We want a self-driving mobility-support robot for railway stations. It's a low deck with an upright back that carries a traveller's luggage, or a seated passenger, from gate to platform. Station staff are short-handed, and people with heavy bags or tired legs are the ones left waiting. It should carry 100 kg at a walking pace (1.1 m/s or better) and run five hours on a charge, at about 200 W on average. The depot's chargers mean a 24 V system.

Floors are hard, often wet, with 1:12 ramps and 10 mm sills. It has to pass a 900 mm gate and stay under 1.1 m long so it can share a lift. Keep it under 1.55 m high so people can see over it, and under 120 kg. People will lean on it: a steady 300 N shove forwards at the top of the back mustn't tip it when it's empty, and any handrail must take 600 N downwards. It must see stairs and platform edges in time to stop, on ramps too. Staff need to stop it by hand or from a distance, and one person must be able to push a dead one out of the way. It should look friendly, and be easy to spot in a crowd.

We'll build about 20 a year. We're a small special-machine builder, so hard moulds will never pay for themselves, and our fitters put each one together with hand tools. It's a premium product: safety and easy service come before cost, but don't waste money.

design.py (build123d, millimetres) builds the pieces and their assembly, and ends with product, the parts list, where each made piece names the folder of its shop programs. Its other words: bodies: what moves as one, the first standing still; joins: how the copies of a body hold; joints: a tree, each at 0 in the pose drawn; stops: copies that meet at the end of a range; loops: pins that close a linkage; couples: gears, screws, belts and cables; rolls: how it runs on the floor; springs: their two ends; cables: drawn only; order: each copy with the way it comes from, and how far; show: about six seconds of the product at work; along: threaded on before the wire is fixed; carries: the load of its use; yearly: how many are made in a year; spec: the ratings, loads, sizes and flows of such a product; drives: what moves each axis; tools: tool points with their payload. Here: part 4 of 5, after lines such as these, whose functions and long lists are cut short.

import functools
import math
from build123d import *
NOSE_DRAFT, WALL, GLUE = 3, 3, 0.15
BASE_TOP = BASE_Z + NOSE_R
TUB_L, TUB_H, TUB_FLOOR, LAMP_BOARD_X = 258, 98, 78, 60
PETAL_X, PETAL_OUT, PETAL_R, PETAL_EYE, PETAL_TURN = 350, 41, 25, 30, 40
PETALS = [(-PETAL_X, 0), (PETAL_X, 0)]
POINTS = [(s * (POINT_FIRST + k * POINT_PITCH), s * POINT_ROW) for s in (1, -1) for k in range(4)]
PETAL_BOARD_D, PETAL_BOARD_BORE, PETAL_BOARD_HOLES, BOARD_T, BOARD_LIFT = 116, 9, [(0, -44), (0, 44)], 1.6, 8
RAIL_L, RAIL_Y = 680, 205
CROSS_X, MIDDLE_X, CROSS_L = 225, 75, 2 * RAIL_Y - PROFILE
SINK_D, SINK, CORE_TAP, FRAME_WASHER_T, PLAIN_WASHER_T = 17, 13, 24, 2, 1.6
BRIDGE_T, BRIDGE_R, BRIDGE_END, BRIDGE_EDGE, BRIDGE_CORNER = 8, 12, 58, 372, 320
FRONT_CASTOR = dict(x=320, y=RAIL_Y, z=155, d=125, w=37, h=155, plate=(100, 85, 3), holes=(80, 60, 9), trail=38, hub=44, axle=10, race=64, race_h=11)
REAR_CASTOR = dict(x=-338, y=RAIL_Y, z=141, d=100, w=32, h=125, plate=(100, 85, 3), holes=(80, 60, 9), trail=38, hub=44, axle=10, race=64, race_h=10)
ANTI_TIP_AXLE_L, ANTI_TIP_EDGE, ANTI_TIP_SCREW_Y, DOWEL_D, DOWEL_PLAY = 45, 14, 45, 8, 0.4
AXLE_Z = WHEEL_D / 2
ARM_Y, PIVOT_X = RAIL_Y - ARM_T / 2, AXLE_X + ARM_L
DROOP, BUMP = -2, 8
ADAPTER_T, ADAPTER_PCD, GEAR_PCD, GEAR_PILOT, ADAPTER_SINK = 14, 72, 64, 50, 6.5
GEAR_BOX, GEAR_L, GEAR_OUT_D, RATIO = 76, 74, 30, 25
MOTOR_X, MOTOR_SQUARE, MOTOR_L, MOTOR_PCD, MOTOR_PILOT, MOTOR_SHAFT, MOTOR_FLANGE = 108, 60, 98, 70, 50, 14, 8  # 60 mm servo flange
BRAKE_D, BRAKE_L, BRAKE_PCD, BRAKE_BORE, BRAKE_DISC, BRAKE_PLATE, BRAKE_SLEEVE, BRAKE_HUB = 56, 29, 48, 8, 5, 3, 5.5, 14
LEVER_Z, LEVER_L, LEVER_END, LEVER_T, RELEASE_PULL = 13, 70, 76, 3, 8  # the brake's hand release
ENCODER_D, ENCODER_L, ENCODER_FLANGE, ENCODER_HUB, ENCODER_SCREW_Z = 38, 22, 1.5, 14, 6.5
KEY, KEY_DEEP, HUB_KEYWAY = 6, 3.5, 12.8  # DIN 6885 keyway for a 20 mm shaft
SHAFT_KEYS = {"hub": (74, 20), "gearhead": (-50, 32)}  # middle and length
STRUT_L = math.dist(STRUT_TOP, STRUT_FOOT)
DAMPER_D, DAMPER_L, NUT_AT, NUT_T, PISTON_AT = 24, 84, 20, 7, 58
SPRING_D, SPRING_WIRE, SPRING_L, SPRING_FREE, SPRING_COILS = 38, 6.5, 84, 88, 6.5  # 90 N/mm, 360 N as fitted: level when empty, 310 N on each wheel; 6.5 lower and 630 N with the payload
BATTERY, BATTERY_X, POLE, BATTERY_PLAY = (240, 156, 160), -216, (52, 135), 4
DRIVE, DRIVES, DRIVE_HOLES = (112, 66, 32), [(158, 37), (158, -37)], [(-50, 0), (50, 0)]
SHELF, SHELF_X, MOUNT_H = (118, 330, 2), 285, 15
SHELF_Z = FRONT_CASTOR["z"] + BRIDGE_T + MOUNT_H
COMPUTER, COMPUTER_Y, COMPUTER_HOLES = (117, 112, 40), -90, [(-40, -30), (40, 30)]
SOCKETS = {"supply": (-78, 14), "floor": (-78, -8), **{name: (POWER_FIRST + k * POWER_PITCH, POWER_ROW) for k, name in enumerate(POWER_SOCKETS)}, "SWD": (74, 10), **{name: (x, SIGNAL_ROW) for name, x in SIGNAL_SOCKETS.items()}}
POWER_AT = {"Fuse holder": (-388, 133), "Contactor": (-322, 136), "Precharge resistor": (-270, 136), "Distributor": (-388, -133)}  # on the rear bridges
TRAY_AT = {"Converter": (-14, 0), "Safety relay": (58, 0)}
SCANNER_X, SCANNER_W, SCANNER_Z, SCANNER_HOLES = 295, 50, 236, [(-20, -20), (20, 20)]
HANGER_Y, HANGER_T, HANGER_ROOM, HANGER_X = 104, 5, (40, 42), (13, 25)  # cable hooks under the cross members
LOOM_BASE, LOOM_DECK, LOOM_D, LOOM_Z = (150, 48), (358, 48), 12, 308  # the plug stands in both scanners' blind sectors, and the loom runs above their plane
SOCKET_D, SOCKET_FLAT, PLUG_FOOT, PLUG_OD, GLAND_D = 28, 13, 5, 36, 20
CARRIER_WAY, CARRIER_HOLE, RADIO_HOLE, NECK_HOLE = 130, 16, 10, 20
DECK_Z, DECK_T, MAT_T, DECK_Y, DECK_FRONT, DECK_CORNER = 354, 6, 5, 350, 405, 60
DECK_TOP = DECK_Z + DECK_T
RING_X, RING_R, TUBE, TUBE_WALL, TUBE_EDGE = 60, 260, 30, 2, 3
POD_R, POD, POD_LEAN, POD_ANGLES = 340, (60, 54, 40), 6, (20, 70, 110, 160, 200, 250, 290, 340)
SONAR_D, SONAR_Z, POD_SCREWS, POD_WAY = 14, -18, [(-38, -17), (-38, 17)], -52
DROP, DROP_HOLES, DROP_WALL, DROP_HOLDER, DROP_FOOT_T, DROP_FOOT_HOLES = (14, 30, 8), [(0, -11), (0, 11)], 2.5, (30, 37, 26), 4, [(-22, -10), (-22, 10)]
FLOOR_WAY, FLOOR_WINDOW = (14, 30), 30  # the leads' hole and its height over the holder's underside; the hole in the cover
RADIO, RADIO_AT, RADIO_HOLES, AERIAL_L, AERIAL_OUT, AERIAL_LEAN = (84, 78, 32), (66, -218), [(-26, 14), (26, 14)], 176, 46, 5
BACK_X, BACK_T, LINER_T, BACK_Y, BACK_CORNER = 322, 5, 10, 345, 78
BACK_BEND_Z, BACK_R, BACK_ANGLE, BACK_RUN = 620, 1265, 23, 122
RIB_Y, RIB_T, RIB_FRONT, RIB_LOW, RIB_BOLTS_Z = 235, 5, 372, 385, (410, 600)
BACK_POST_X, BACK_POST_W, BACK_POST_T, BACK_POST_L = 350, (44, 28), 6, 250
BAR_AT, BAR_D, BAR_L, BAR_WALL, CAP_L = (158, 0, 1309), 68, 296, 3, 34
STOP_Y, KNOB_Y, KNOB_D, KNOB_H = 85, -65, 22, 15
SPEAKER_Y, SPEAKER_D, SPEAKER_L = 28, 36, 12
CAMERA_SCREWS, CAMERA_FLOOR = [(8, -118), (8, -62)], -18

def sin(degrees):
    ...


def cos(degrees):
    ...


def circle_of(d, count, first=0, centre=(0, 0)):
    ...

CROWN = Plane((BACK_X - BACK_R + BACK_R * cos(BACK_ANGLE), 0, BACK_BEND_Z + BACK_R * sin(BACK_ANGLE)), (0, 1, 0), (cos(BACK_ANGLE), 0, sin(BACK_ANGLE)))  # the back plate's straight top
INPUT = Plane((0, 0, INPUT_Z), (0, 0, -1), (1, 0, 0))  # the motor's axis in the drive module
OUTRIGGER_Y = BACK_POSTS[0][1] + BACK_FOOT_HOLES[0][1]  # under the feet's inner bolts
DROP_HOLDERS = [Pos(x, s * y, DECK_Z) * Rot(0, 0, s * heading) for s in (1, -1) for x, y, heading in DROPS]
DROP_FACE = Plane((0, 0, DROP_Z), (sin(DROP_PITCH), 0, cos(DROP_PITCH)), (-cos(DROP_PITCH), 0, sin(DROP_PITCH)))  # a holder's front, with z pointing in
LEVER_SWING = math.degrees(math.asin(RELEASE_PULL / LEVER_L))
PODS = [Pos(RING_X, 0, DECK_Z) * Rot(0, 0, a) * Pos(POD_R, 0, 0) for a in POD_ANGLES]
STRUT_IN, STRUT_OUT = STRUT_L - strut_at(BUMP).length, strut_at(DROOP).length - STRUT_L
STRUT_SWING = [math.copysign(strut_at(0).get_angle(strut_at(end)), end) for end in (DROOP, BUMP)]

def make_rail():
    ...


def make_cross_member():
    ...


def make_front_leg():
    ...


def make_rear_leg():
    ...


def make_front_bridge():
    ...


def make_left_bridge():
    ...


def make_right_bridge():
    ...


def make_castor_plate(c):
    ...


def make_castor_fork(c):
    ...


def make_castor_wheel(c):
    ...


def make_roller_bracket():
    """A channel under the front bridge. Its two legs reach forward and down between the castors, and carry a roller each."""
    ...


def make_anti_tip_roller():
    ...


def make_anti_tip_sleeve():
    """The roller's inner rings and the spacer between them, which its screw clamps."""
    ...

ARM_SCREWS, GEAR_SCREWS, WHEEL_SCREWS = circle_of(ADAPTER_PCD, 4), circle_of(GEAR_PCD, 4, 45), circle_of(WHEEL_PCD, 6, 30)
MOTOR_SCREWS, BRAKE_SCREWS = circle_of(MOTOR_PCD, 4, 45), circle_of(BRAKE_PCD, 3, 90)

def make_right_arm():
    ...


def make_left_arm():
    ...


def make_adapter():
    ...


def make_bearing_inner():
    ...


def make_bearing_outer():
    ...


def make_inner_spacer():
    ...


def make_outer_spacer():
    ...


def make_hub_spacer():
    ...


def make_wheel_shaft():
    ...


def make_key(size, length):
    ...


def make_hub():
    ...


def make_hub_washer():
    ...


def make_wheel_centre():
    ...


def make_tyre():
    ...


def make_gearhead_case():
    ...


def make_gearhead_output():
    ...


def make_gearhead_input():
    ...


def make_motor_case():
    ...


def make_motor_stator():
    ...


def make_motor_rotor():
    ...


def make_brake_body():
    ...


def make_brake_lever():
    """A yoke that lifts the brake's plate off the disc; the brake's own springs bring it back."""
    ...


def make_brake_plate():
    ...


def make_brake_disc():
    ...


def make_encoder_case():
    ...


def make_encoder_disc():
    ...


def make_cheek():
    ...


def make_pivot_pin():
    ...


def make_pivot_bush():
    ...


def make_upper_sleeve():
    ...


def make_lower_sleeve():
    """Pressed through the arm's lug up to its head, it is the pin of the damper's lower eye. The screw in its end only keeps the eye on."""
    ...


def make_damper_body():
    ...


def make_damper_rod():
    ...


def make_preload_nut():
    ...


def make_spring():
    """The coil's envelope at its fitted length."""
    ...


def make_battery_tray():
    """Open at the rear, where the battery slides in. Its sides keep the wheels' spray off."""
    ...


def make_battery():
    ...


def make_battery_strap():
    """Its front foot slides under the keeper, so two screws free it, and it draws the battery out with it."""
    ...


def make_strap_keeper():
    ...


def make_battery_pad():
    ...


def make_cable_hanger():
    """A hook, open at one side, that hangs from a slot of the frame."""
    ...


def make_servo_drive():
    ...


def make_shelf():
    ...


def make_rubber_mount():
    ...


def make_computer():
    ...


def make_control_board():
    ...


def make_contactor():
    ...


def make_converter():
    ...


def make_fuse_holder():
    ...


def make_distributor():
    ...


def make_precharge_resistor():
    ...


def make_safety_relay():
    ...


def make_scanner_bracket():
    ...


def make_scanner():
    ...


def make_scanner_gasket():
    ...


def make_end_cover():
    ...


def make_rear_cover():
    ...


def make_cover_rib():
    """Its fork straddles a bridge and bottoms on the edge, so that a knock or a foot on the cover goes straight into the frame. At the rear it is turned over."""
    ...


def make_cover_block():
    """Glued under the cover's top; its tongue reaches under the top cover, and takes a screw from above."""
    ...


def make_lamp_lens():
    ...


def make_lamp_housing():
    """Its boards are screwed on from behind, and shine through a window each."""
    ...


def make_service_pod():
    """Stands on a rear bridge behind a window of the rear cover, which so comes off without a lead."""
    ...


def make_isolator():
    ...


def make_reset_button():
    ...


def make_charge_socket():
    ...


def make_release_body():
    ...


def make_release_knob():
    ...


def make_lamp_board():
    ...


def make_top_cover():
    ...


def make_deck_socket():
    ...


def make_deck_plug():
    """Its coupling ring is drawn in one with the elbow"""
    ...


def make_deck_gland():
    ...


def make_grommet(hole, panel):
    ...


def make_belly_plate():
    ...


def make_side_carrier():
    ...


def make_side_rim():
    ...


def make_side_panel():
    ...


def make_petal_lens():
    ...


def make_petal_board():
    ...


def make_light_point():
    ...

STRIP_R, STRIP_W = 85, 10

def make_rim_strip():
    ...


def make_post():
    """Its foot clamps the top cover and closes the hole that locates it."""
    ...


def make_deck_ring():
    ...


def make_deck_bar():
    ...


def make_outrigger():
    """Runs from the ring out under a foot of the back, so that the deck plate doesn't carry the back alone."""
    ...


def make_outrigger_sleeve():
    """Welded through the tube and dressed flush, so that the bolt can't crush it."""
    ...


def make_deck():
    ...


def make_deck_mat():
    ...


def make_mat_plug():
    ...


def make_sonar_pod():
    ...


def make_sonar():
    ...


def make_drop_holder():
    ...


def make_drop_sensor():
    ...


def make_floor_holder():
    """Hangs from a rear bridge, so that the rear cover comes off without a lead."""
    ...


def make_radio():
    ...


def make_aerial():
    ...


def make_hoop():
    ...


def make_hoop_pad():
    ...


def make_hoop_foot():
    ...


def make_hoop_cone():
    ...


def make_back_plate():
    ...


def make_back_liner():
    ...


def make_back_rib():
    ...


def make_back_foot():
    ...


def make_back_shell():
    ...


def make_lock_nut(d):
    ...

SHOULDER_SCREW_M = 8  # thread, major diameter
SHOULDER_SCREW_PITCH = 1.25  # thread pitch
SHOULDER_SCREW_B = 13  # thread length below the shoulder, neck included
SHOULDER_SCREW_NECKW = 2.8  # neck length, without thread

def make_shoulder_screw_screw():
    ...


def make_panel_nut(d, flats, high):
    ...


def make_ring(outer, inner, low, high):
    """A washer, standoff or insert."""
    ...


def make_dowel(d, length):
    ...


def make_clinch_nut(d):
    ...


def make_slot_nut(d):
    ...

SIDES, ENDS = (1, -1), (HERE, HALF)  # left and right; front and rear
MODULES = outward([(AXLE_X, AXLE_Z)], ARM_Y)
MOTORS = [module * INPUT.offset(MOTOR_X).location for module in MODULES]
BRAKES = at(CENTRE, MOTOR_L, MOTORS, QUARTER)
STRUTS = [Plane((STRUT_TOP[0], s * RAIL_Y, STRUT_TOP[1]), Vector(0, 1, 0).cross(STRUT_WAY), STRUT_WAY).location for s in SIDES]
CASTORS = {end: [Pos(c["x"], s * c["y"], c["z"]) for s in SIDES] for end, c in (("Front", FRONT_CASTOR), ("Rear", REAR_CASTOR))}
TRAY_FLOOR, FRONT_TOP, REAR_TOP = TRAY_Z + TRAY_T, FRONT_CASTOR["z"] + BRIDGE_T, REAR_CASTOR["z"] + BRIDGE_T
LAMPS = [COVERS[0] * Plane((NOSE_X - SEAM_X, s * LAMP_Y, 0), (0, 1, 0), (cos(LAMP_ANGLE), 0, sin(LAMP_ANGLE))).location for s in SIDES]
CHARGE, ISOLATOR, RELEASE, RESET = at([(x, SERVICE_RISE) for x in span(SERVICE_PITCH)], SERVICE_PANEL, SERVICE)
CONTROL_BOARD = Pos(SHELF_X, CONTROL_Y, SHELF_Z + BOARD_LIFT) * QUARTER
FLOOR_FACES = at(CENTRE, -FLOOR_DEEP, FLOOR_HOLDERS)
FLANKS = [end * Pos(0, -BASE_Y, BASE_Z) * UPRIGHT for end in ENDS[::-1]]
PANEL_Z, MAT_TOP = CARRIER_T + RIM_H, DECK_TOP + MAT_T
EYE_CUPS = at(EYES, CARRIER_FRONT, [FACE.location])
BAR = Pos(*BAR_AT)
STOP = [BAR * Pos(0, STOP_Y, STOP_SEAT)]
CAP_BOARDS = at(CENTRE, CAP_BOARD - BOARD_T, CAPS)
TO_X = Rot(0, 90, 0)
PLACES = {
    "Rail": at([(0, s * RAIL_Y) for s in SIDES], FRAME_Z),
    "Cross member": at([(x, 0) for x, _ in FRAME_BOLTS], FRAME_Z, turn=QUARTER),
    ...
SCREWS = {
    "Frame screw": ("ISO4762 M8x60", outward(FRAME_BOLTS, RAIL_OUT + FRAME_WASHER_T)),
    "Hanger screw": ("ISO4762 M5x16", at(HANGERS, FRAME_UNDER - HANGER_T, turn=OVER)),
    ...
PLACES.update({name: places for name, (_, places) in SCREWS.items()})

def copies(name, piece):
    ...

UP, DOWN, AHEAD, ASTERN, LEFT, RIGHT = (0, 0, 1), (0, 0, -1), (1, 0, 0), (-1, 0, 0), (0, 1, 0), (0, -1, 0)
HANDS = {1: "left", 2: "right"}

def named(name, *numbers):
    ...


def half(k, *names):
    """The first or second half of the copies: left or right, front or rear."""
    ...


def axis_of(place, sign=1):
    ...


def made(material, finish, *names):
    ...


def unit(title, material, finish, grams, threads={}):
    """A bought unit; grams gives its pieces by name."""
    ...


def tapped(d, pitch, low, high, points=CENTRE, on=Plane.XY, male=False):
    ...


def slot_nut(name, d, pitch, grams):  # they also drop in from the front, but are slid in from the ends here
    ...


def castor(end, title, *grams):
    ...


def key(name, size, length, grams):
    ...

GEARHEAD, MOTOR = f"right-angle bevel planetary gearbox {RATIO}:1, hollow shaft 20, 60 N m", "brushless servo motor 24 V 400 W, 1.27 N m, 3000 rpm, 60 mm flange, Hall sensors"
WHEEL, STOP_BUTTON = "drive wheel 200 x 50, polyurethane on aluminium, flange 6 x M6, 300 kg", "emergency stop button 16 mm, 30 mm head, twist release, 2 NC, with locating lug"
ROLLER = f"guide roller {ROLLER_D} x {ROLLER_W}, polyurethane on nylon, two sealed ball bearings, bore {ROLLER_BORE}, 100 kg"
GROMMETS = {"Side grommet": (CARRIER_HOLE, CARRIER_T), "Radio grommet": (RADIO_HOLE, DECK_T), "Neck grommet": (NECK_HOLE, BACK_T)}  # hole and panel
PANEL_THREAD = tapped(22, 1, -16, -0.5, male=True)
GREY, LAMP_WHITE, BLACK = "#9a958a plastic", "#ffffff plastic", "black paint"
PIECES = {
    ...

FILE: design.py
    **made("PA12", "#55524c plastic", "Service pod"),
    **made("PA12", "#f2f0e8 plastic", "Sonar pod", "Sensor bar"),
    **made("PA12", "#b8ffb8 plastic", "Bar cap"),
    **made("PETG", "#19d23c plastic", "Side rim"),
    **made("acrylic", "#cfe8c0 plastic", "Side panel"),
    **made("acrylic", "#dedcd6 plastic", "Face panel"),
    **made("acrylic", LAMP_WHITE, "Lamp lens", "Petal lens", "Eye lens"),
    **made("rubber", "black rubber", "Deck mat", "Mat plug", "Scanner gasket"),
    **made("foam", "black foam", "Back liner"),
    **made("FR4", "green", "Control board"),
    **made("FR4", "white", "Petal board", "Lamp board"),
    **made("aluminium 5052-H32", "black anodised aluminium", "Roller bracket"),
    **{name: {"bought": title} for name, (title, _) in SCREWS.items()},
    **{name: {"bought": title} for name, title in {
        "Bearing inner ring": "BEARING 6004", "Bearing outer ring": "BEARING 6004", "Hub nut": "ISO7040 M12", "Cheek nut": "ISO7040 M8", "Back nut": "ISO7040 M8", "Ring nut": "ISO7040 M6",
        "Castor nut": "ISO7040 M8", "Back post nut": "ISO7040 M8", "Strap nut": "CLINCH M5", "Drive nut": "CLINCH M4", "Face nut": "CLINCH M4",
        "Board standoff": "STANDOFF M3x8", "Panel standoff": "STANDOFF M4x22", "Belly nut": "CLINCH M4", "Block insert": "INSERT M5x8", "Cover insert": "INSERT M5x8",
        "Leg washer": "ISO7089 M8", "Cheek washer": "ISO7089 M8",
        "Anti-tip nut": "ISO7040 M8", "Roller nut": "ISO7040 M8", "Roller washer": "ISO7089 M8", "Anti-tip pin": f"ISO2338 {DOWEL_D}x{2 * BRIDGE_T}"}.items()},
    **slot_nut("Post nut", 8, 1.25, 12.6), **slot_nut("Bracket nut", 6, 1, 13.8), **slot_nut("Top cover nut", 5, 0.8, 14.3), **slot_nut("Hanger nut", 5, 0.8, 14.3),
    **castor("Front", "plate castor 155 high, wheel 125 x 37 in polyurethane, holes 80 x 60, 200 kg", 304, 430, 345),
    **castor("Rear", "plate castor 125 high, wheel 100 x 32 in polyurethane, holes 80 x 60, 150 kg", 295, 304, 198),
    **unit(ROLLER, "polyurethane on nylon", "black rubber", {"Anti-tip roller": 56}), **unit(ROLLER, "bearing steel", "bright steel", {"Anti-tip sleeve": 12}),
    **unit("shoulder screw 10 x 50, M8, ISO 7379, 12.9", "alloy steel", "blackened steel", {"Cheek screw": 46}, {"Cheek screw": tapped(SHOULDER_SCREW_M, SHOULDER_SCREW_PITCH, -SHOULDER_SCREW_B, -SHOULDER_SCREW_NECKW, male=True)}),
    **key("Hub key", KEY, 20, 5.3), **key("Gearhead key", KEY, 32, 8.7), **key("Motor key", 5, 20, 3.7), **key("Brake key", 2, 8, 0.2),
    **unit("large or penny washer ISO7093 M6, 18 x 1.6, zinc steel", "mild steel", "zinc steel", {"Pivot washer": 2.8, "Strut washer": 2.8}),
    **unit("large or penny washer ISO7093 M8, 24 x 2, zinc steel", "mild steel", "zinc steel", {"Frame washer": 6.2}),
    **unit("EPDM foam strip 12 x 6, self-adhesive", "foam", "black foam", {"Battery pad": 1.3}),
    **unit("polymer sleeve bearing with flange, 12/14/20 x 15", "bearing plastic", "grey plastic", {"Pivot bush": 1.1}),
    **unit(WHEEL, "aluminium", "aluminium", {"Wheel centre": 900}), **unit(WHEEL, "polyurethane", "#2a2a28 rubber", {"Tyre": 520}),
    **unit(GEARHEAD, "aluminium", "black paint", {"Gearhead case": 900}, {"Gearhead case": tapped(6, 1, -ADAPTER_T - 12, -ADAPTER_T, GEAR_SCREWS) + tapped(5, 0.8, MOTOR_X - 12, MOTOR_X, MOTOR_SCREWS, INPUT)}),
    **unit(GEARHEAD, "hardened steel", "bright steel", {"Gearhead output": 440, "Gearhead input": 460}),
    **unit(MOTOR, "aluminium, steel end shield", "black paint", {"Motor case": 400}, {"Motor case": tapped(3, 0.5, MOTOR_L - 12, MOTOR_L, circle_of(BRAKE_PCD, 3, 180))}),
    **unit(MOTOR, "electrical steel and copper", "copper", {"Motor stator": 620}), **unit(MOTOR, "steel and magnets", "bright steel", {"Motor rotor": 380}),
    **unit("spring-applied motor brake 24 V 9 W, 1 N m, keyed hub 8, with socket and hand release lever", "mild steel S235", "zinc steel", {"Brake body": 275, "Brake lever": 45, "Brake plate": 51, "Brake disc": 25}),
    **unit("hollow-shaft incremental encoder 5 V, 1024 lines, bore 8", "aluminium", "black plastic", {"Encoder case": 45, "Encoder disc": 10},
           {"Encoder disc": tapped(3, 0.5, BRAKE_BORE / 2, ENCODER_HUB / 2, [(0, ENCODER_SCREW_Z)], Plane.YZ)}),
    **unit("oil damper for a coil spring, 135 eye to eye, stroke 17, with preload nut", "steel", "blackened steel", {"Damper body": 150, "Damper rod": 90, "Preload nut": 25},
           {"Damper body": tapped(DAMPER_D, 1.5, 14, 50, male=True), "Preload nut": tapped(DAMPER_D, 1.5, 0, NUT_T)}),
    **unit("LiFePO4 battery 25.6 V 42 Ah with BMS and thermistor, M8 poles", "cells in ABS", "#30343a plastic", {"Battery": 10000}),
    **unit("brushless servo drive 24 V 25 A, 50 A peak, CAN, brake output, safe torque off, separate logic input", "aluminium", "blue paint", {"Servo drive": 280}),
    **unit("rubber buffer mount 15 x 15 M4, stud 10 mm and tapped hole", "zinc steel and rubber", "black", {"Rubber mount": 7.6},
           {"Rubber mount": tapped(4, 0.7, -10, 0, male=True) + tapped(4, 0.7, MOUNT_H - 4.5, MOUNT_H)}),
    **unit("fanless computer 12 V 30 W with USB, Ethernet and audio", "aluminium", "black paint", {"Computer": 900}, {"Computer": tapped(4, 0.7, 0, 8, COMPUTER_HOLES)}),
    **unit("sealed DC contactor 12 V coil, 100 A, with suppressor, mirror contact and terminal boots", "PA6", "black plastic", {"Contactor": 190}),
    **unit("wirewound resistor 470 ohm 50 W in an aluminium housing", "aluminium", "gold", {"Precharge resistor": 35}),
    **unit("two-channel safety relay 24 V, PL e, cross-fault detection, monitored reset, 5 NO 6 A", "PA6", "yellow plastic", {"Safety relay": 260}),
    **unit("fused distribution block 32 V 100 A with lid, two 30 A fuses and a minus bar", "PA6", "black plastic", {"Distributor": 130}),
    **unit("DC-DC converter 24 V to 12 V 120 W", "aluminium", "aluminium", {"Converter": 260}),
    **unit("fuse holder with lid and terminal boots, a 60 A and two 10 A fuses, 32 V", "PA6", "black plastic", {"Fuse holder": 90}),
    **unit("laser range scanner 12 V 2 W, 270 degrees, 10 m", "PC", "black plastic", {"Scanner": 130}, {"Scanner": tapped(3, 0.5, 0, 7, SCANNER_HOLES)}),
    **unit("multizone time-of-flight floor sensor 12 V 0.6 W, 100 x 60 degrees, 2 m, RS-485 in and out", "ABS", "black plastic", {"Drop sensor": 6}, {"Drop sensor": tapped(3, 0.5, 0, 6, DROP_HOLES)}),
    **unit("battery isolator key switch 32 V 100 A, M22", "PA6", "red plastic", {"Isolator": 110}, {"Isolator": tapped(22, 1, 0, 10, male=True)}),
    **unit("push button 22 mm, 1 NO, 24 V", "PA6", "blue plastic", {"Reset button": 25}, {"Reset button": PANEL_THREAD}),
    **unit("charging socket 22 mm, 3 female contacts (plus, minus, inhibit), 29 V 10 A", "zinc", "nickel", {"Charge socket": 35}, {"Charge socket": PANEL_THREAD}),
    **unit("pull knob 22 mm for two Bowden cables, twist lock, with 1 NO switch", "zinc", "yellow plastic", {"Release body": 45, "Release knob": 20}, {"Release body": PANEL_THREAD}),
    **unit("USB speaker 36 mm with amplifier, 5 V 3 W", "ABS", "black plastic", {"Speaker": 25}),
    **unit("circular bulkhead socket M28, 37 contacts, shielded, IP67", "aluminium", "nickel", {"Deck socket": 45},
           {"Deck socket": tapped(SOCKET_D, 1.5, -22, -0.5, male=True) + tapped(SOCKET_D, 1.5, 3.5, PLUG_FOOT + 10, male=True)}),
    **unit("circular elbow plug M28, 37 contacts, keyed, shielded, IP67", "aluminium", "black plastic", {"Deck plug": 70}, {"Deck plug": tapped(SOCKET_D, 1.5, PLUG_FOOT, PLUG_FOOT + 10)}),
    **unit("thin panel nut M28x1.5, hexagon 34, 5 thick, brass", "brass", "nickel", {"Socket nut": 16}, {"Socket nut": tapped(SOCKET_D, 1.5, 0, 5)}),
    **unit("cable gland M20x1.5, long thread, 7 to 13 mm, IP68", "PA6", "black plastic", {"Deck gland": 11}, {"Deck gland": tapped(GLAND_D, 1.5, -15, -0.5, male=True)}),
    **unit("gland locknut M20x1.5, hexagon 26, 6 thick", "PA6", "black plastic", {"Gland nut": 2}, {"Gland nut": tapped(GLAND_D, 1.5, 0, 6)}),
    **unit("thin panel nut M22x1, hexagon 25, 3 thick, brass", "brass", "nickel", {"Panel nut": 4.5}, {"Panel nut": tapped(22, 1, 0, 3)}),
    **{name: {"bought": f"quick-fit rubber grommet with a tapered lip, hole {hole}, panel {panel}", "material": "rubber", "finish": "black rubber"} for name, (hole, panel) in GROMMETS.items()},
    **unit("side-bending LED strip 12 V 9 W, green, self-adhesive", "silicone", "#19d23c plastic", {"Rim strip": 70}),
    **unit("LED pixel 10 mm, 12 V 0.3 W", "PC", "#2fe0c8 plastic", {"Light point": 4}),
    **unit("ultrasonic range sensor 12 V 0.2 W, 14 mm, bus", "PBT", "#3a3a3a plastic", {"Sonar": 14}),
    **unit("radio stop receiver 12 V 1 W, 2 NC", "ABS", "#1c1c1c plastic", {"Radio": 150}, {"Radio": tapped(4, 0.7, 0, 8, RADIO_HOLES) + tapped(6, 0.75, -RADIO[0] / 2, 8 - RADIO[0] / 2, [(0, RADIO[2] / 2)], Plane.YZ)}),
    **unit("whip aerial 920 MHz with elbow", "TPE on brass", "#1c1c1c plastic", {"Aerial": 20}, {"Aerial": tapped(6, 0.75, 0, 6, on=Plane.YZ, male=True)}),
    **unit("slit foam tube 27 x 13 with skin, self-adhesive seam", "foam", "#4a4038 foam", {"Hoop pad": 210}),
    **unit("depth camera, USB, 5 V 2.5 W", "aluminium", "#151515 plastic", {"Camera": 80}, {"Camera": tapped(3, 0.5, CAMERA_FLOOR, CAMERA_FLOOR + 6, CAMERA_SCREWS)}),
    **unit("electret microphone 9.7 mm with lead, 2 V", "aluminium", "black felt", {"Microphone": 0.8}),
    **unit(STOP_BUTTON, "PA6", "black plastic", {"Stop body": 5, "Stop nut": 1.5, "Stop contacts": 5}, {"Stop body": tapped(16, 1, -9.5, -0.5, male=True), "Stop nut": tapped(16, 1, -6, -2)}),
    **unit(STOP_BUTTON, "PA6", "red plastic", {"Stop head": 6}),
}


def joined(how, many, *holders):
    """Shares the copies out evenly among their holders."""
    return [[copy, holders[k * len(holders) // len(many)], how] for k, copy in enumerate(many)]


JOINS = [
    *joined("weld", named("Deck bar") + named("Outrigger"), "Deck ring-1"), *joined("weld", named("Hoop foot"), "Hoop-1"), *joined("weld", named("Back foot"), *named("Back post")),  # MIG fillets
    *joined("weld", named("Outrigger sleeve"), *named("Outrigger")),  # MIG, all round
    *joined("weld", named("Back rib"), "Back plate-1"), *joined("weld", named("Back rib"), "Face carrier-1"),  # TIG stitches
    *joined("press", named("Pivot bush"), "Left arm-1", "Right arm-1"), *joined("press", named("Bearing inner ring"), *named("Wheel shaft")),
    *joined("press", named("Lower sleeve"), "Left arm-1", "Right arm-1"), *joined("press", named("Anti-tip pin"), "Front bridge-1"),
    *joined("press", named("Board standoff"), "Shelf-1", "Shelf-1", *named("Side carrier")), *joined("press", named("Panel standoff"), *named("Side carrier")),  # self-clinching
    *joined("press", named("Belly nut"), "Belly plate-1"), *joined("press", named("Strap nut") + named("Drive nut"), "Battery tray-1"), *joined("press", named("Face nut"), "Face carrier-1"),  # self-clinching
    *joined("press", named("Block insert"), *named("Shell block")), *joined("press", named("Cover insert"), *named("Cover block")),  # knurled, and melted in
    *joined("glue", named("Cover rib"), "End cover-1", "Rear cover-1"), *joined("glue", named("Cover block"), "End cover-1", "Rear cover-1"),
    *joined("glue", named("Lamp lens"), "End cover-1"), *joined("glue", named("Lamp housing"), *named("Lamp lens")), *joined("glue", named("Scanner gasket"), "Top cover-1"),
    *joined("glue", named("Battery pad"), "Battery strap-1", "Battery strap-1", "Battery tray-1"), *joined("glue", named("Side rim"), *named("Side panel")), *joined("glue", named("Rim strip"), *named("Side carrier")), *joined("glue", named("Light point"), *named("Side carrier")),
    *joined("glue", named("Petal lens"), *named("Side panel")), *joined("glue", named("Sonar"), *named("Sonar pod")), ["Deck mat-1", "Deck-1", "glue"],
    *joined("press", named("Mat plug"), "Deck mat-1"), ["Hoop pad-1", "Hoop-1", "glue"],
    ["Back liner-1", "Back plate-1", "glue"], *joined("glue", named("Eye cup"), "Face carrier-1"), *joined("glue", named("Eye lens"), "Face panel-1"), *joined("glue", named("Shell block"), "Back shell-1"),
    ["Microphone-1", "Sensor bar-1", "glue"], ["Speaker-1", "Sensor bar-1", "glue"],
]


# ---------------------------------------------------------------- what moves
def point(place):
    return tuple(round(v, 3) for v in place.position)


def hinge(name, on, place, axis, **more):
    return {"name": name, "type": "hinge", "on": on, "moves": name, "at": point(place), "axis": axis, **more}


BODIES, JOINTS, STOPS, LOOPS, COUPLES, SPRINGS, DRIVEN, ROLLING = {"frame": named("Rail"), "stop": named("Stop head"), "release": named("Release knob")}, [], [], [], [], [], [], []
for k, hand in HANDS.items():
    arm, wheel, rotor, damper, rod, lever = (f"{hand} {part}" for part in ("arm", "wheel", "rotor", "damper", "rod", "lever"))
    strut = STRUTS[k - 1]
    BODIES[arm] = named(f"{hand.capitalize()} arm") + half(k, "Bearing outer ring", "Outer spacer", "Pivot bush", "Adapter", "Adapter screw", "Gearhead screw", "Gearhead case", "Motor case", "Motor stator",
                                                           "Motor screw", "Brake body", "Brake plate", "Brake screw", "Encoder case", "Lower sleeve", "Strut washer", "Strut screw")
    BODIES[wheel] = half(k, "Wheel shaft", "Bearing inner ring", "Inner spacer", "Hub spacer", "Hub key", "Gearhead key", "Gearhead output", "Hub", "Wheel centre", "Tyre", "Wheel screw", "Hub washer", "Hub nut")
    BODIES[rotor] = half(k, "Motor rotor", "Motor key", "Brake key", "Gearhead input", "Brake disc", "Encoder disc", "Encoder screw")
    BODIES[damper], BODIES[rod], BODIES[lever] = half(k, "Damper body", "Preload nut"), half(k, "Damper rod"), half(k, "Brake lever")
    JOINTS += [hinge(arm, "frame", Pos(PIVOT_X, SIDES[k - 1] * RAIL_Y, AXLE_Z), LEFT, range=[DROOP, BUMP], holds_by=half(k, "Spring", "Damper rod")), hinge(wheel, arm, MODULES[k - 1], LEFT), hinge(rotor, arm, MOTORS[k - 1], AHEAD),
               hinge(damper, "frame", strut, LEFT, range=STRUT_SWING), {**hinge(rod, damper, strut, axis_of(strut)), "type": "slide", "range": [-STRUT_IN, STRUT_OUT]},
               hinge(lever, arm, BRAKES[k - 1] * Pos(0, 0, LEVER_Z), axis_of(BRAKES[k - 1] * TO_X), range=[0, LEVER_SWING])]
    LOOPS += [{"between": [rod, arm], "at": point(strut * Pos(0, 0, STRUT_L)), "axis": LEFT}]
    STOPS += [{"joint": arm, "at": end, "between": half(k, "Damper rod", "Damper body")} for end in (DROOP, BUMP)]
    COUPLES += [{"follows": rotor, "drive": wheel, "ratio": SIDES[k - 1] * RATIO, "between": half(k, "Gearhead input", "Gearhead output"), "unit": True},
                {"follows": lever, "drive": "release", "ratio": LEVER_SWING / RELEASE_PULL, "cable": True}]
    SPRINGS += [{"copy": f"Spring-{k}", "from": [damper, point(strut * Pos(0, 0, NUT_AT + NUT_T))], "to": [rod, point(strut * Pos(0, 0, NUT_AT + NUT_T + SPRING_L))]}]
    DRIVEN += [{"joint": wheel, "by": half(k, "Motor stator", "Motor rotor"), "rated": 28, "peak": 56, "speed": 720, "brake": True}]  # 1.27 N m x 25 x 0.9; twice that at the drive's limit
    ROLLING += [[wheel, f"Tyre-{k}"], [f"front {hand} roller", f"Front castor wheel-{k}"]]
    for end in CASTORS:
        swivel, roller = f"{end.lower()} {hand} swivel", f"{end.lower()} {hand} roller"
        BODIES[swivel], BODIES[roller] = half(k, f"{end} castor fork"), half(k, f"{end} castor wheel")
        JOINTS += [hinge(swivel, "frame", CASTORS[end][k - 1], UP), hinge(roller, swivel, PLACES[f"{end} castor wheel"][k - 1], LEFT)]
    BODIES[f"{hand} anti-tip roller"] = half(k, "Anti-tip roller")
    JOINTS += [hinge(f"{hand} anti-tip roller", "frame", PLACES["Anti-tip roller"][k - 1], LEFT)]
JOINTS += [{**hinge("stop", "frame", STOP[0], DOWN), "type": "slide", "range": [0, 4]}]  # it latches when pressed, and a twist frees it
# Pulled and twisted, the knob holds both brakes open, and the robot can be pushed with no power: 30 N at the knob, under 40 N to roll it.
JOINTS += [{**hinge("release", "frame", RELEASE, ASTERN), "type": "slide", "range": [0, RELEASE_PULL], "holds_by": named("Release knob") + named("Release body")}]
STOPS += [{"joint": "release", "at": end, "between": named("Release knob") + named("Release body")} for end in (0, RELEASE_PULL)]
SWIVELS = [f"front {hand} swivel" for hand in HANDS.values()]

# ---------------------------------------------------------------- wiring
# Rail 24 V, from the battery (25.6 V, 42 Ah), 46 A at the motors' rating and 88 A for 3 s: slow 60 A fuse, isolator, contactor, distributor; 10 mm2 out and back.
#   From the distributor each servo drive has its own 30 A fuse and 6 mm2 pair (23 A, 44 A peak). The charging socket reaches the battery through a 10 A fuse.
# Rail 24 V logic, behind the isolator and a 10 A fuse: converter, safety relay, both brakes and both drives' logic (0.15 A each).
# Rail 12 V, from the converter, 10 A: computer 2.5 A, control board 4.5 A. Every lead has a socket of its own on that board, and its plug fits none where it would do harm.
# Rails 5 V, from each drive, 0.2 A: its encoder and Hall sensors; from the computer's USB, 1.1 A: camera and speaker. Rail 3.3 V stays on the control board.
# Each motor (21 A, 42 A peak) has a 3 x 4 mm2 cable, a Hall cable and an encoder cable from that side's drive, which takes its orders by CAN from the control board.
# Stop: each of the safety relay's two channels runs through one contact of the radio receiver and one of the stop button. Either stop opens the relay's five contacts:
#   1 and 2 the two safe-torque-off inputs of both drives, 3 the plus of both brakes (24 V, 0.4 A each; the drives only switch their minus), 4 the precharge, 5 the contactor's coil.
#   So the brakes close whatever the motors generate. The reset button works through the contactor's mirror contact: a welded contactor can't be reset.
#   After a reset the drives' power stages charge through the 470 ohm resistor, and the control board closes the contactor once they report a steady bus, some five seconds later.
# Inhibit: a charger's plug, by its third pin, and the release knob, by its switch, each hold the contactor's transistor off. What the resistor then passes is too little to move the robot.
# Lights: the sides (1.3 A each), four head lamp boards, two eyes and two caps, switched by the control board.
# Sensors: the control board feeds the scanners and the radio, and two RS-485 chains: eight sonars with four drop sensors, and the two floor sensors in the rear nose. Scanners (Ethernet), camera and speaker (USB),
#   microphone and the control board (USB) go to the computer. Nothing has a fan.
# All that goes to the deck, the back and the bar passes one sealed plug on the top cover, and runs on in a sheath to a gland in the deck.
def cable(d, finish, *points, first=(), last=()):
    """Runs smoothly through the points; first and last are the bodies that those at its ends ride on."""
    points = [Vector(p) for p in points]
    steps = [(b - a).normalized() for a, b in zip(points, points[1:])]
    ways = [steps[0], *((a + b).normalized() for a, b in zip(steps, steps[1:])), steps[-1]]
    bodies = [*first, *["frame"] * (len(points) - len(first) - len(last)), *last]
    return {"d": d, "finish": f"{finish} rubber", "through": [[body, [round(v, 2) for v in p], [round(v, 3) for v in w]] for body, p, w in zip(bodies, points, ways)]}


def within(place, *points):
    return [(place * Pos(*p)).position for p in points]


def beside(points, *shift):
    return [Vector(p) + Vector(*shift) for p in points]


def pair(d, *points):
    """Two single cores, out and back."""
    return [cable(d, "red", *points), cable(d, "black", *beside(points, 0.6 * d, 0.6 * d, 0.6 * d))]


def plug(x, y, z, rise=14):
    """A plug that faces up, and the straight length above it."""
    return [(x, y, z), (x, y, z + rise)]


def socket(name):
    x, y = SOCKETS[name]
    return plug(*within(CONTROL_BOARD, (x + 1.25, y, BOARD_T + 6))[0], 10)


def drive_plug(x, y, rise=20):
    return plug(DRIVES[0][0] + x, y, TRAY_FLOOR + DRIVE[2] + 8, rise)


def relay_plug(x, y):
    return plug(TRAY_AT["Safety relay"][0] + x, y, TRAY_FLOOR + 44, 20)


def converter_plug(x, y):
    return plug(TRAY_AT["Converter"][0] + x, y, TRAY_FLOOR + 30, 20)


def terminal(name, x, y, z):
    return Vector(*POWER_AT[name], REAR_TOP) + Vector(x, y, z)


def under_socket(n):
    """Up into one of the contacts of the deck socket."""
    return plug(*circle_of(17, 14, 0, LOOM_BASE)[n], BASE_TOP - 22, -12)[::-1]


def from_gland(x, y):
    return beside([(*LOOM_DECK, DECK_TOP + 27), (*LOOM_DECK, DECK_TOP + 50), (LOOM_DECK[0] - 12, LOOM_DECK[1] - 20, 520)], x, y, 0)


def up_the_back(angle, y):
    return BACK_X - BACK_R + (BACK_R + 13) * cos(angle), y, BACK_BEND_Z + (BACK_R + 13) * sin(angle)


def to_bar(y, off=0):
    """Up the back, through the neck's grommet and its duct, that far from their middle."""
    return (from_gland(off, y / 2) + [up_the_back(a, y) for a in (2, 9, 16, 21)]
            + within(CROWN.location, *((y, v + off, w + off) for v, w in ((48, 21), (72, 19), (85, 6), (89, -7), (103, -16), (124, -15), (165, 0)))))


def computer(end, y, z=18):
    x = SHELF_X + end * COMPUTER[0] / 2
    return [(x, y, SHELF_Z + z), (x + end * 14, y, SHELF_Z + z)]


def hooks(y, z):
    """Through the rear and the front cable hanger."""
    return [(x + sum(HANGER_X) / 2 + lead, y, z) for x in (-CROSS_X, MIDDLE_X) for lead in (-12, 12)]


def to_floor_sensor(n, y):
    """Through its holder's hole to its back."""
    high = FLOOR_WAY[1]
    return within(FLOOR_FACES[n], (-20, y, high), (-9, y, high - 1), (0, y, DROP_WALL + DROP[2]))


def back_of(unit_place, x=0, y=0, deep=34):
    return within(unit_place, (x, y, -deep), (x, y, -deep - 10))


PLUS, MINUS = (Vector(BATTERY_X - BATTERY[0] / 2 - 9, s * POLE[0], TRAY_FLOOR + POLE[1]) for s in SIDES)

ISOLATOR_IN, ISOLATOR_OUT = within(ISOLATOR, (4, -12, -WALL - 41), (4, 12, -WALL - 41))
SWITCH_IN, SWITCH_OUT = (terminal("Contactor", 0, y, 59) for y in (13, -13))
PLUG = Pos(*LOOM_BASE, LOOM_Z)

CABLES = [
    cable(7, "red", PLUS + (0, 4, 0), PLUS + (-2, 22, 0), (-364, 100, 184), terminal("Fuse holder", 2, -16, 34)),
    cable(7, "red", terminal("Fuse holder", 0, 17, 34), ISOLATOR_IN),
    cable(7, "red", ISOLATOR_OUT, (-379, 180, 203), (-355, 159, 208), SWITCH_IN + (-3, -3, 0)),
    cable(7, "red", SWITCH_OUT, (-326, 92, 218), (-335, 45, 240), (-335, -70, 240), (-346, -122, 226), (-370, -143, 204), terminal("Distributor", 2, -14, 38)),
    cable(7, "black", MINUS - (0, 4, 0), MINUS + (-2, -22, 0), (-364, -100, 184), terminal("Distributor", 2, 16, 34)),
    cable(3, "red", SWITCH_IN, (-333, 162, 200), (-350, 161, 178), (-358, 150, 165), terminal("Fuse holder", 19, 12, 14)),
    cable(3, "red", terminal("Fuse holder", 19, -12, 14), (-356, 117, 168), (-325, 104, 186), *hooks(92, 192)[:2], (-85, 88, 188), (-40, 40, 140), *converter_plug(-18, 24)[::-1]),
    cable(3, "black", terminal("Distributor", 19, 18, 12), (-350, -113, 164), (-280, -96, 188), *hooks(-89, 190)[:2], (-85, -88, 186), (-40, -40, 140), *converter_plug(-18, -24)[::-1]),
    cable(4, "grey", *converter_plug(-18, 0), (0, 0, 135), (26, 0, 130), *relay_plug(-24, 0)[::-1]),  # the relay's supply
    cable(3, "red", *back_of(CHARGE, 4), (-368, 250, 180), (-358, 215, 168), (-368, 175, 167), terminal("Fuse holder", 8, 22, 14)),
    cable(3, "black", *back_of(CHARGE, -4), (-364, 255, 200), (-354, 215, 220), (-346, 150, 234), (-341, 60, 250), (-342, -15, 240), (-345, -45, 212), MINUS + (0, 0, 4)),
    cable(5, "black", *converter_plug(18, 24), (30, 22, 165), (150, 8, 205), (205, -10, 218), (248, -18, 223), (266, -18, 213), socket("supply")[0]),
    cable(4, "black", *converter_plug(18, -24), (30, -30, 160), (160, -62, 192), *computer(-1, -66)[::-1]),
    # stop circuit
    cable(3, "red", SWITCH_IN + (3, -3, 0), (-298, 160, 200), (-282, 178, 176), terminal("Precharge resistor", 0, 35, 9)),
    cable(3, "red", terminal("Precharge resistor", 0, -35, 9), (-266, 92, 168), (-245, 94, 190), *hooks(98, 197)[:2], (-60, 90, 195), (20, 42, 150), *relay_plug(-24, 34)[::-1]),
    cable(3, "red", SWITCH_OUT + (3, 3, 0), (-290, 120, 207), *hooks(98, 203)[:2], (-60, 90, 201), (18, 38, 156), *relay_plug(-24, 27)[::-1]),
    cable(3, "grey", terminal("Contactor", 20, 0, 30), (-285, 133, 183), *hooks(105, 197)[:2], (-60, 97, 195), (22, 30, 162), *relay_plug(-24, 18)[::-1]),  # mirror contact
    cable(3, "black", terminal("Contactor", 20, 0, 38), (-285, 134, 191), *hooks(112, 203), (190, 110, 214), (240, 108, 220), *socket("coil 1")[::-1]),
    cable(3, "grey", *back_of(RESET), (-362, -250, 196), (-352, -190, 214), (-310, -130, 219), *hooks(-96, 218)[:2], (-60, -88, 205), (20, -40, 155), *relay_plug(-24, -30)[::-1]),
    cable(3, "grey", *relay_plug(24, 6), (100, 25, 160), (190, 108, 210), (240, 117, 221), *socket("stop relay")[::-1]),
    cable(4, "yellow", *relay_plug(24, -6), (100, 8, 170), (132, 40, 212), *under_socket(7)),  # both channels, out and back
    cable(3, "grey", *back_of(CHARGE, 0, 5), (-362, 252, 206), (-350, 190, 222), (-300, 135, 222), *hooks(112, 217), (200, 70, 222), (285, 5, 220), (308, -6, 214), *socket("charger")[::-1]),
    cable(3, "grey", *back_of(RELEASE, 0, -7), (-360, -185, 185), (-320, -135, 205), *hooks(-90, 212), (200, -25, 222), (285, -4, 222), (308, 1, 214), *socket("freewheel")[::-1]),
    # computer, scanners and buses
    cable(3, "green", *socket("CAN"), (300, 100, 222), (215, 50, 205), (168, 19, 160), *drive_plug(4, 15)[::-1]),
    cable(3, "green", *drive_plug(-8, 15, 14), (DRIVES[0][0] - 8, 0, 119), *drive_plug(-8, -15, 14)[::-1]),
    cable(3.5, "black", *socket("USB"), (332, 76, 223), (374, 10, 208), (376, -30, 198), *computer(1, -44)[::-1]),
    cable(4, "blue", *computer(1, -75), (378, -75, 218), (348, -72, 248), (305, -58, 253), (SCANNER_X, -40, 253), (SCANNER_X, -SCANNER_W / 2, 253)),
    cable(4, "blue", *computer(-1, -112), *hooks(-112, 217)[::-1], (-250, -104, 221), (-280, -84, 242), (-SCANNER_X, -48, 253), (-SCANNER_X, -SCANNER_W / 2, 253)),
    cable(3, "black", *socket("front scanner"), (322, 56, 220), (314, 66, 243), (302, 48, 253), (300, SCANNER_W / 2, 253)),
    cable(3, "black", *socket("rear scanner"), (298, 60, 220), (200, 100, 222), *hooks(118, 219)[::-1], (-270, 92, 242), (-SCANNER_X, 48, 253), (-SCANNER_X, SCANNER_W / 2, 253)),
    # floor sensors: between the tray and the belly plate to the right one, and on behind the tray to the left one
    cable(3, "grey", *socket("floor"), (284, -25, 212), (262, -30, 203), (238, -30, 199), (224, -31, 190), (219, -44, 176), (219, -70, 168), (218, -82, 130), (217, -82, 66), (206, -75, 45),
          *((x, -68, 44) for x in (190, 160, -310, -340)), (-362, -74, 44.5), (-373, -88, 62), (-378, -100.5, 98), *to_floor_sensor(1, 3)),
    cable(3, "grey", *to_floor_sensor(1, -3)[::-1], (-388, -100.5, 108), (-383, -88, 62), (-381, -80, 47), (-380, -45, 44.5), (-380, 45, 44.5), (-381, 80, 47), (-383, 88, 62), (-388, 100.5, 108),
          *to_floor_sensor(0, 0)),
    # from the board and the computer to the deck socket
    *(cable(3, "black", *socket(name), (300, socket(name)[0][1], 218), (200, 48 + 3 * s, 214), (168, 48 + 2 * s, 220), *under_socket(s)) for name, s in (("radio", 0), ("bus", -1))),
    *(core for n, name in enumerate(("eye 1", "eye 2", "cap 1", "cap 2"), 1) for core in pair(1.5, *socket(name), (238, socket(name)[0][1], 212), (175, 56 + 2 * n, 216), *under_socket(n))),
    *(cable(d, colour, *computer(-1, y, z), (175, y / 2, 205), (152, 24, 218), *under_socket(n))  # camera, speaker, microphone, and the back's bond to the computer's case
      for d, colour, y, z, n in ((3.5, "black", -44, 12, 12), (3, "black", -44, 22, 11), (2, "black", -54, 12, 10), (2, "green", -54, 22, 9))),
    # deck, back and bar
    cable(LOOM_D, "black", *within(PLUG, (PLUG_OD - 4, 0, 0)), *beside([(*LOOM_DECK, 0)], -90, 0, LOOM_Z), *beside([(*LOOM_DECK, 0)], -44, 0, LOOM_Z + 1), *beside([(*LOOM_DECK, 0)], -12, 0, LOOM_Z + 14),
          (*LOOM_DECK, DECK_Z - 10), (*LOOM_DECK, DECK_Z - 4), (*LOOM_DECK, DECK_TOP + 27)),
    cable(5, "black", *within(PLUG, (0, -PLUG_OD / 2, 0), (0, -50, 2)), (85, -160, 324), (68, -208, 332), *plug(*RADIO_AT, MAT_TOP, -14)[::-1]),
    cable(3, "grey", *within(PLUG, (13, -13, 0), (45, -42, 1)), (300, -36, 313), (340, -38, 320), *within(PODS[-1], (POD_WAY, 46, SONAR_Z - 2), (POD_WAY, 28, SONAR_Z), (POD_WAY + 1, 0, SONAR_Z))),
    cable(2, "green", *from_gland(3, 3)[:2], (352, 90, 420), *((BACK_POST_X, RIB_Y - out, RIB_BOLTS_Z[0]) for out in (40, 20))),
    cable(4, "yellow", *to_bar(4, -0.6), *within(BAR, (4, 18, -18), (6, 46, -22), (4, STOP_Y - 15, -17), (3.6, STOP_Y - 6.6, 0.5))),
    cable(3.5, "black", *to_bar(-3.5), *within(BAR, (3, -5, -18), (6, -14, -8))),
    cable(3, "black", *to_bar(0.5, 1), *within(BAR, (0, 6, -14), (-6, SPEAKER_Y - 6, -3), (SPEAKER_L - BAR_D / 2, SPEAKER_Y, 0))),
    cable(2, "black", *to_bar(-5, -2), *within(BAR, (-9, -10, -10), (-10, -30, 10), (-3, -58, 16), (1, KNOB_Y, 30), (3.5, KNOB_Y, BAR_D / 2 + 7))),
    *pair(1.5, *to_bar(2, -2), *within(BAR, (-6, 14, -16), (-12, 55, -12), (-19, 85, -8), (-14, 125, 0)), *within(CAP_BOARDS[0], (0, 0, -12), (0, 0, 0))),
    *pair(1.5, *to_bar(-2, -2), *within(BAR, (-13, -14, -12), (-18, -70, -6), (-14, -130, 0)), *within(CAP_BOARDS[1], (0, 0, -12), (0, 0, 0))),
]
for n, (first, second) in enumerate(zip(PODS, PODS[1:])):  # the chain runs from pod to pod, and through a drop sensor at each corner
    start, end = within(first, (POD_WAY + 1, 0, SONAR_Z), (POD_WAY, 28, SONAR_Z)), within(second, (POD_WAY, -28, SONAR_Z), (POD_WAY + 1, 0, SONAR_Z))
    if n % 2:
        middle = circle_of(2 * (POD_R + POD_WAY + 4), 1, (POD_ANGLES[n] + POD_ANGLES[n + 1]) / 2, (RING_X, 0))[0]
        CABLES += [cable(3, "grey", *start, (*middle, DECK_Z + SONAR_Z), *end)]
        continue
    holder = DROP_HOLDERS[(0, 1, 3, 2)[n // 2]]
    for s, pod in ((-1, start), (1, end[::-1])):
        tail = within(holder * DROP_FACE.location, (-4, 3 * s, DROP_WALL + DROP[2]))
        out = within(holder, (-50, 10 * s, -20), (-24, 3 * s, -16))
        side = math.copysign(1, pod[0].Y)
        under = [(300, side * (OUTRIGGER_Y + y), DECK_Z - TUBE - 6) for y in (-24, 24)] if pod[0].X > CROSS_X else []
        CABLES += [cable(3, "grey", *pod, *under, *out, *tail)]
for k, hand in HANDS.items():
    s, arm, flank, lamp, cup = SIDES[k - 1], [f"{hand} arm"] * 2, FLANKS[k - 1], LAMPS[k - 1], EYE_CUPS[2 - k]
    motor, brake = MOTORS[k - 1], BRAKES[k - 1]
    sheath = [*within(brake, (0, LEVER_L, BRAKE_L), (0, LEVER_L, BRAKE_L + 30)), (165, s * 180, 135), *([(175, 90, 185), (170, -60, 212)] if s > 0 else [(165, -130, 185)]),
              *hooks(-110 + 7 * s, 210)[::-1], (-310, -125 + 7 * s, 200), (-352, -178 + 5 * s, 192), *within(RELEASE, (-2.5 * s - 4, 0, -54), (-2.5 * s, 0, -34))]
    CABLES += [
        cable(11, "orange", *within(motor, (36, -s * 16, 79), (37, -s * 32, 80)), (62, s * 84, 167), (104, s * 68, 166), *drive_plug(-24, s * 59, 34)[::-1], first=arm),
        cable(4, "grey", *within(motor, (38, s * 10, 90), (41, s * 10, 102)), (95, s * 88, 100), (130, s * 78, 128), (148, s * 66, 130), *drive_plug(-2, s * 59)[::-1], first=arm),
        cable(4, "green", *within(brake, (0, -ENCODER_D / 2 - 6, BRAKE_L + 13), (0, -ENCODER_D / 2 - 20, BRAKE_L + 23)), (131, s * 84, 122), (158, s * 72, 140), *drive_plug(14, s * 59)[::-1], first=arm),
        cable(3, "black", *within(brake, (0, -BRAKE_D / 2 - 5, 14), (0, -BRAKE_D / 2 - 13, 14)), (74, s * 68, 125), (80, s * 44, 134), *relay_plug(24, s * 34)[::-1], first=arm),
        cable(5, "yellow", *relay_plug(24, s * 20), (DRIVES[0][0] - 52, s * 18, 136), *drive_plug(-28, s * 15, 24)[::-1]),  # logic supply, safe torque off, and the brake's minus
        cable(5, "black", *sheath, first=arm),
        cable(1.5, "grey", *within(brake, (0, LEVER_L, LEVER_Z)), *sheath, *within(RELEASE, (-2.5 * s, 0, -30)), first=[f"{hand} lever", *arm], last=["release"]),
        *pair(1.5, *from_gland(-3, s * 2), up_the_back(3, s * 70), *within(cup, (0, -100, -14), (0, -52, -12), (0, -20, -6), (0, 0, -8.5))),
    ]
    for i, colour in zip(SIDES, ("red", "black")):
        lane = -107 + 8 * s + 3.5 * i
        CABLES += [cable(5, colour, terminal("Distributor", 19, 8 * s + 4 * i - 2, 20), (-345, lane - 26, 170), (-280, lane - 8, 188), *hooks(lane, 192 + 3 * i), (150, lane / 2 + s * 8, 185),
                         (176 + 6 * i, s * 15 - 8, 150), *drive_plug(24 + 6 * i, s * 15)[::-1])]
        start = socket(f"head lamp {2 * k + (i > 0) - 1}")
        CABLES += pair(1.5, *start, (275, start[0][1], 212), (350, 20 + s * 30, 214), (385, s * 70, 196), (372, s * 130, 205),  # slack for drawing the cover off
                       *within(lamp, (2 * i, 0, 45), (2 * i, 0, TUB_FLOOR + WALL), (16 * i, 0, 98), (46 * i, 0, 100), (LAMP_BOARD_X * i, 0, TUB_FLOOR + 6)))
    lights = sorted(POINTS)
    inlet, feed, start = -s * CARRIER_WAY, lights[1] if s > 0 else lights[-2], socket(f"{hand} side 1")
    CABLES += [cable(4, "white", *start, (238, start[0][1], 222), (185, s * 135 if s > 0 else -40, 214), (CARRIER_WAY + 10, s * 205, 195),
                     *within(flank, (inlet, 0, -40), (inlet, 0, 0), ((inlet + feed[0]) / 2, feed[1] / 3, 13), (*feed, 12)))]
    CABLES += [cable(2, "white", *within(flank, (*a, 7), (*b, 7))) for a, b in zip(lights, lights[1:])]
    CABLES += [cable(2, "white", *within(flank, (*lights[4], 7), (14, -62, 6), (8, -STRIP_R, 4)))]
    for light, petal in ((lights[0], PETALS[0]), (lights[-1], PETALS[1])):
        x, y = circle_of(2 * PETAL_OUT, 1, PETAL_TURN + 135, petal)[0]
        CABLES += [cable(2, "white", *within(flank, (*light, 9), ((light[0] + x) / 2, light[1] / 1.5, 17), (x, y, 16)))]


if __name__ == "__main__":
    assembly = Compound(children=[
        *copies("Rail", make_rail()),  # Rail
        *copies("Cross member", make_cross_member()),  # Cross member
        *copies("Frame washer", make_ring(24, 8.4, 0, FRAME_WASHER_T)),  # Frame washer
        *copies("Cable hanger", make_cable_hanger()),  # Cable hanger
        *copies("Hanger nut", make_slot_nut(5)),  # Hanger nut
        *copies("Front leg", make_front_leg()),  # Front leg
        *copies("Rear leg", make_rear_leg()),  # Rear leg
        *copies("Front bridge", make_front_bridge()),  # Front bridge
        *copies("Left bridge", make_left_bridge()),  # Left bridge
        *copies("Right bridge", make_right_bridge()),  # Right bridge
        *copies("Leg washer", make_ring(16, 8.4, 0, PLAIN_WASHER_T)),  # Leg washer
        *copies("Post nut", make_slot_nut(8)),  # Post nut
        *copies("Top cover nut", make_slot_nut(5)),  # Top cover nut
        *copies("Bracket nut", make_slot_nut(6)),  # Bracket nut
        *copies("Front castor plate", make_castor_plate(FRONT_CASTOR)),  # Front castor plate
        *copies("Front castor fork", make_castor_fork(FRONT_CASTOR)),  # Front castor fork
        *copies("Rear castor plate", make_castor_plate(REAR_CASTOR)),  # Rear castor plate
        *copies("Rear castor fork", make_castor_fork(REAR_CASTOR)),  # Rear castor fork
        *copies("Front castor wheel", make_castor_wheel(FRONT_CASTOR)),  # Front castor wheel
        *copies("Rear castor wheel", make_castor_wheel(REAR_CASTOR)),  # Rear castor wheel
        *copies("Castor nut", make_lock_nut(8)),  # Castor nut
        *copies("Roller bracket", make_roller_bracket()),  # Roller bracket
        *copies("Anti-tip pin", make_dowel(DOWEL_D, 2 * BRIDGE_T)),  # Anti-tip pin
        *copies("Anti-tip nut", make_lock_nut(8)),  # Anti-tip nut
        *copies("Anti-tip roller", make_anti_tip_roller()),  # Anti-tip roller
        *copies("Anti-tip sleeve", make_anti_tip_sleeve()),  # Anti-tip sleeve
        *copies("Roller washer", make_ring(16, 8.4, 0, PLAIN_WASHER_T)),  # Roller washer
        *copies("Roller nut", make_lock_nut(8)),  # Roller nut
        *copies("Left arm", make_left_arm()),  # Left arm
        *copies("Right arm", make_right_arm()),  # Right arm
        *copies("Bearing inner ring", make_bearing_inner()),  # Bearing inner ring
        *copies("Bearing outer ring", make_bearing_outer()),  # Bearing outer ring
        *copies("Inner spacer", make_inner_spacer()),  # Inner spacer
        *copies("Outer spacer", make_outer_spacer()),  # Outer spacer
        *copies("Hub spacer", make_hub_spacer()),  # Hub spacer
        *copies("Wheel shaft", make_wheel_shaft()),  # Wheel shaft
        *copies("Adapter", make_adapter()),  # Adapter
        *copies("Gearhead case", make_gearhead_case()),  # Gearhead case
        *copies("Gearhead output", make_gearhead_output()),  # Gearhead output
        *copies("Hub key", make_key(KEY, SHAFT_KEYS["hub"][1])),  # Hub key
        *copies("Gearhead key", make_key(KEY, SHAFT_KEYS["gearhead"][1])),  # Gearhead key
        *copies("Hub", make_hub()),  # Hub
        *copies("Wheel centre", make_wheel_centre()),  # Wheel centre
        *copies("Tyre", make_tyre()),  # Tyre
        *copies("Hub washer", make_hub_washer()),  # Hub washer
        *copies("Hub nut", make_lock_nut(12)),  # Hub nut
        *copies("Gearhead input", make_gearhead_input()),  # Gearhead input
        *copies("Motor case", make_motor_case()),  # Motor case
        *copies("Motor stator", make_motor_stator()),  # Motor stator
        *copies("Motor rotor", make_motor_rotor()),  # Motor rotor
        *copies("Motor key", make_key(5, 20)),  # Motor key
        *copies("Brake key", make_key(2, 8)),  # Brake key
        *copies("Brake body", make_brake_body()),  # Brake body
        *copies("Brake plate", make_brake_plate()),  # Brake plate
        *copies("Brake disc", make_brake_disc()),  # Brake disc
        *copies("Brake lever", make_brake_lever()),  # Brake lever
        *copies("Encoder case", make_encoder_case()),  # Encoder case
        *copies("Encoder disc", make_encoder_disc()),  # Encoder disc
        *copies("Cheek", make_cheek()),  # Cheek
        *copies("Cheek screw", make_shoulder_screw_screw()),  # Cheek screw
        *copies("Cheek washer", make_ring(16, 8.4, 0, PLAIN_WASHER_T)),  # Cheek washer
        *copies("Cheek nut", make_lock_nut(8)),  # Cheek nut
        *copies("Pivot bush", make_pivot_bush()),  # Pivot bush
        *copies("Pivot pin", make_pivot_pin()),  # Pivot pin
        *copies("Pivot washer", make_ring(18, 6.4, 0, 1.6)),  # Pivot washer
        *copies("Damper body", make_damper_body()),  # Damper body
        *copies("Damper rod", make_damper_rod()),  # Damper rod
        *copies("Preload nut", make_preload_nut()),  # Preload nut
        *copies("Spring", make_spring()),  # Spring
        *copies("Upper sleeve", make_upper_sleeve()),  # Upper sleeve
        *copies("Lower sleeve", make_lower_sleeve()),  # Lower sleeve
        *copies("Strut washer", make_ring(18, 6.4, 0, PLAIN_WASHER_T)),  # Strut washer
        *copies("Battery tray", make_battery_tray()),  # Battery tray
        *copies("Battery", make_battery()),  # Battery
        *copies("Battery strap", make_battery_strap()),  # Battery strap
        *copies("Strap keeper", make_strap_keeper()),  # Strap keeper
        *copies("Battery pad", make_battery_pad()),  # Battery pad
        *copies("Strap nut", make_clinch_nut(5)),  # Strap nut
        *copies("Servo drive", make_servo_drive()),  # Servo drive
        *copies("Drive nut", make_clinch_nut(4)),  # Drive nut
        *copies("Rubber mount", make_rubber_mount()),  # Rubber mount
        *copies("Shelf", make_shelf()),  # Shelf
        *copies("Computer", make_computer()),  # Computer
        *copies("Control board", make_control_board()),  # Control board
        *copies("Board standoff", make_ring(4.2, 3, 0, BOARD_LIFT)),  # Board standoff
        *copies("Contactor", make_contactor()),  # Contactor
        *copies("Converter", make_converter()),  # Converter
        *copies("Fuse holder", make_fuse_holder()),  # Fuse holder
        *copies("Distributor", make_distributor()),  # Distributor
        *copies("Precharge resistor", make_precharge_resistor()),  # Precharge resistor
        *copies("Safety relay", make_safety_relay()),  # Safety relay
        *copies("Scanner bracket", make_scanner_bracket()),  # Scanner bracket
        *copies("Scanner", make_scanner()),  # Scanner
        *copies("Scanner gasket", make_scanner_gasket()),  # Scanner gasket
        *copies("Belly plate", make_belly_plate()),  # Belly plate
        *copies("Belly nut", make_clinch_nut(4)),  # Belly nut
        *copies("End cover", make_end_cover()),  # End cover
        *copies("Rear cover", make_rear_cover()),  # Rear cover
        *copies("Cover rib", make_cover_rib()),  # Cover rib
        *copies("Cover block", make_cover_block()),  # Cover block
        *copies("Cover insert", make_ring(6, 5, -8, 0)),  # Cover insert
        *copies("Lamp lens", make_lamp_lens()),  # Lamp lens
        *copies("Lamp housing", make_lamp_housing()),  # Lamp housing
        *copies("Lamp board", make_lamp_board()),  # Lamp board
        *copies("Service pod", make_service_pod()),  # Service pod
        *copies("Isolator", make_isolator()),  # Isolator
        *copies("Reset button", make_reset_button()),  # Reset button
        *copies("Charge socket", make_charge_socket()),  # Charge socket
        *copies("Release body", make_release_body()),  # Release body
        *copies("Release knob", make_release_knob()),  # Release knob
        *copies("Panel nut", make_panel_nut(22, 25, 3)),  # Panel nut
        *copies("Top cover", make_top_cover()),  # Top cover
        *copies("Deck socket", make_deck_socket()),  # Deck socket
        *copies("Socket nut", make_panel_nut(SOCKET_D, 34, 5)),  # Socket nut
        *copies("Deck plug", make_deck_plug()),  # Deck plug
        *copies("Side grommet", make_grommet(*GROMMETS["Side grommet"])),  # Side grommet
        *copies("Radio grommet", make_grommet(*GROMMETS["Radio grommet"])),  # Radio grommet
        *copies("Deck gland", make_deck_gland()),  # Deck gland
        *copies("Gland nut", make_panel_nut(GLAND_D, 26, 6)),  # Gland nut
        *copies("Neck grommet", make_grommet(*GROMMETS["Neck grommet"])),  # Neck grommet
        *copies("Side carrier", make_side_carrier()),  # Side carrier
        *copies("Panel standoff", make_ring(7.1, 4, 0, PANEL_Z)),  # Panel standoff
        *copies("Petal board", make_petal_board()),  # Petal board
        *copies("Rim strip", make_rim_strip()),  # Rim strip
        *copies("Side rim", make_side_rim()),  # Side rim
        *copies("Light point", make_light_point()),  # Light point
        *copies("Side panel", make_side_panel()),  # Side panel
        *copies("Petal lens", make_petal_lens()),  # Petal lens
        *copies("Post", make_post()),  # Post
        *copies("Deck ring", make_deck_ring()),  # Deck ring
        *copies("Deck bar", make_deck_bar()),  # Deck bar
        *copies("Outrigger", make_outrigger()),  # Outrigger
        *copies("Outrigger sleeve", make_outrigger_sleeve()),  # Outrigger sleeve
        *copies("Ring nut", make_lock_nut(6)),  # Ring nut
        *copies("Deck", make_deck()),  # Deck
        *copies("Deck mat", make_deck_mat()),  # Deck mat
        *copies("Mat plug", make_mat_plug()),  # Mat plug
        *copies("Sonar pod", make_sonar_pod()),  # Sonar pod
        *copies("Sonar", make_sonar()),  # Sonar
        *copies("Drop holder", make_drop_holder()),  # Drop holder
        *copies("Drop sensor", make_drop_sensor()),  # Drop sensor
        *copies("Floor holder", make_floor_holder()),  # Floor holder
        *copies("Radio", make_radio()),  # Radio
        *copies("Aerial", make_aerial()),  # Aerial
        *copies("Hoop", make_hoop()),  # Hoop
        *copies("Hoop pad", make_hoop_pad()),  # Hoop pad
        *copies("Hoop foot", make_hoop_foot()),  # Hoop foot
        *copies("Hoop cone", make_hoop_cone()),  # Hoop cone
        *copies("Back plate", make_back_plate()),  # Back plate
        *copies("Back liner", make_back_liner()),  # Back liner
        *copies("Back shell", make_back_shell()),  # Back shell
        *copies("Back rib", make_back_rib()),  # Back rib
        *copies("Back foot", make_back_foot()),  # Back foot
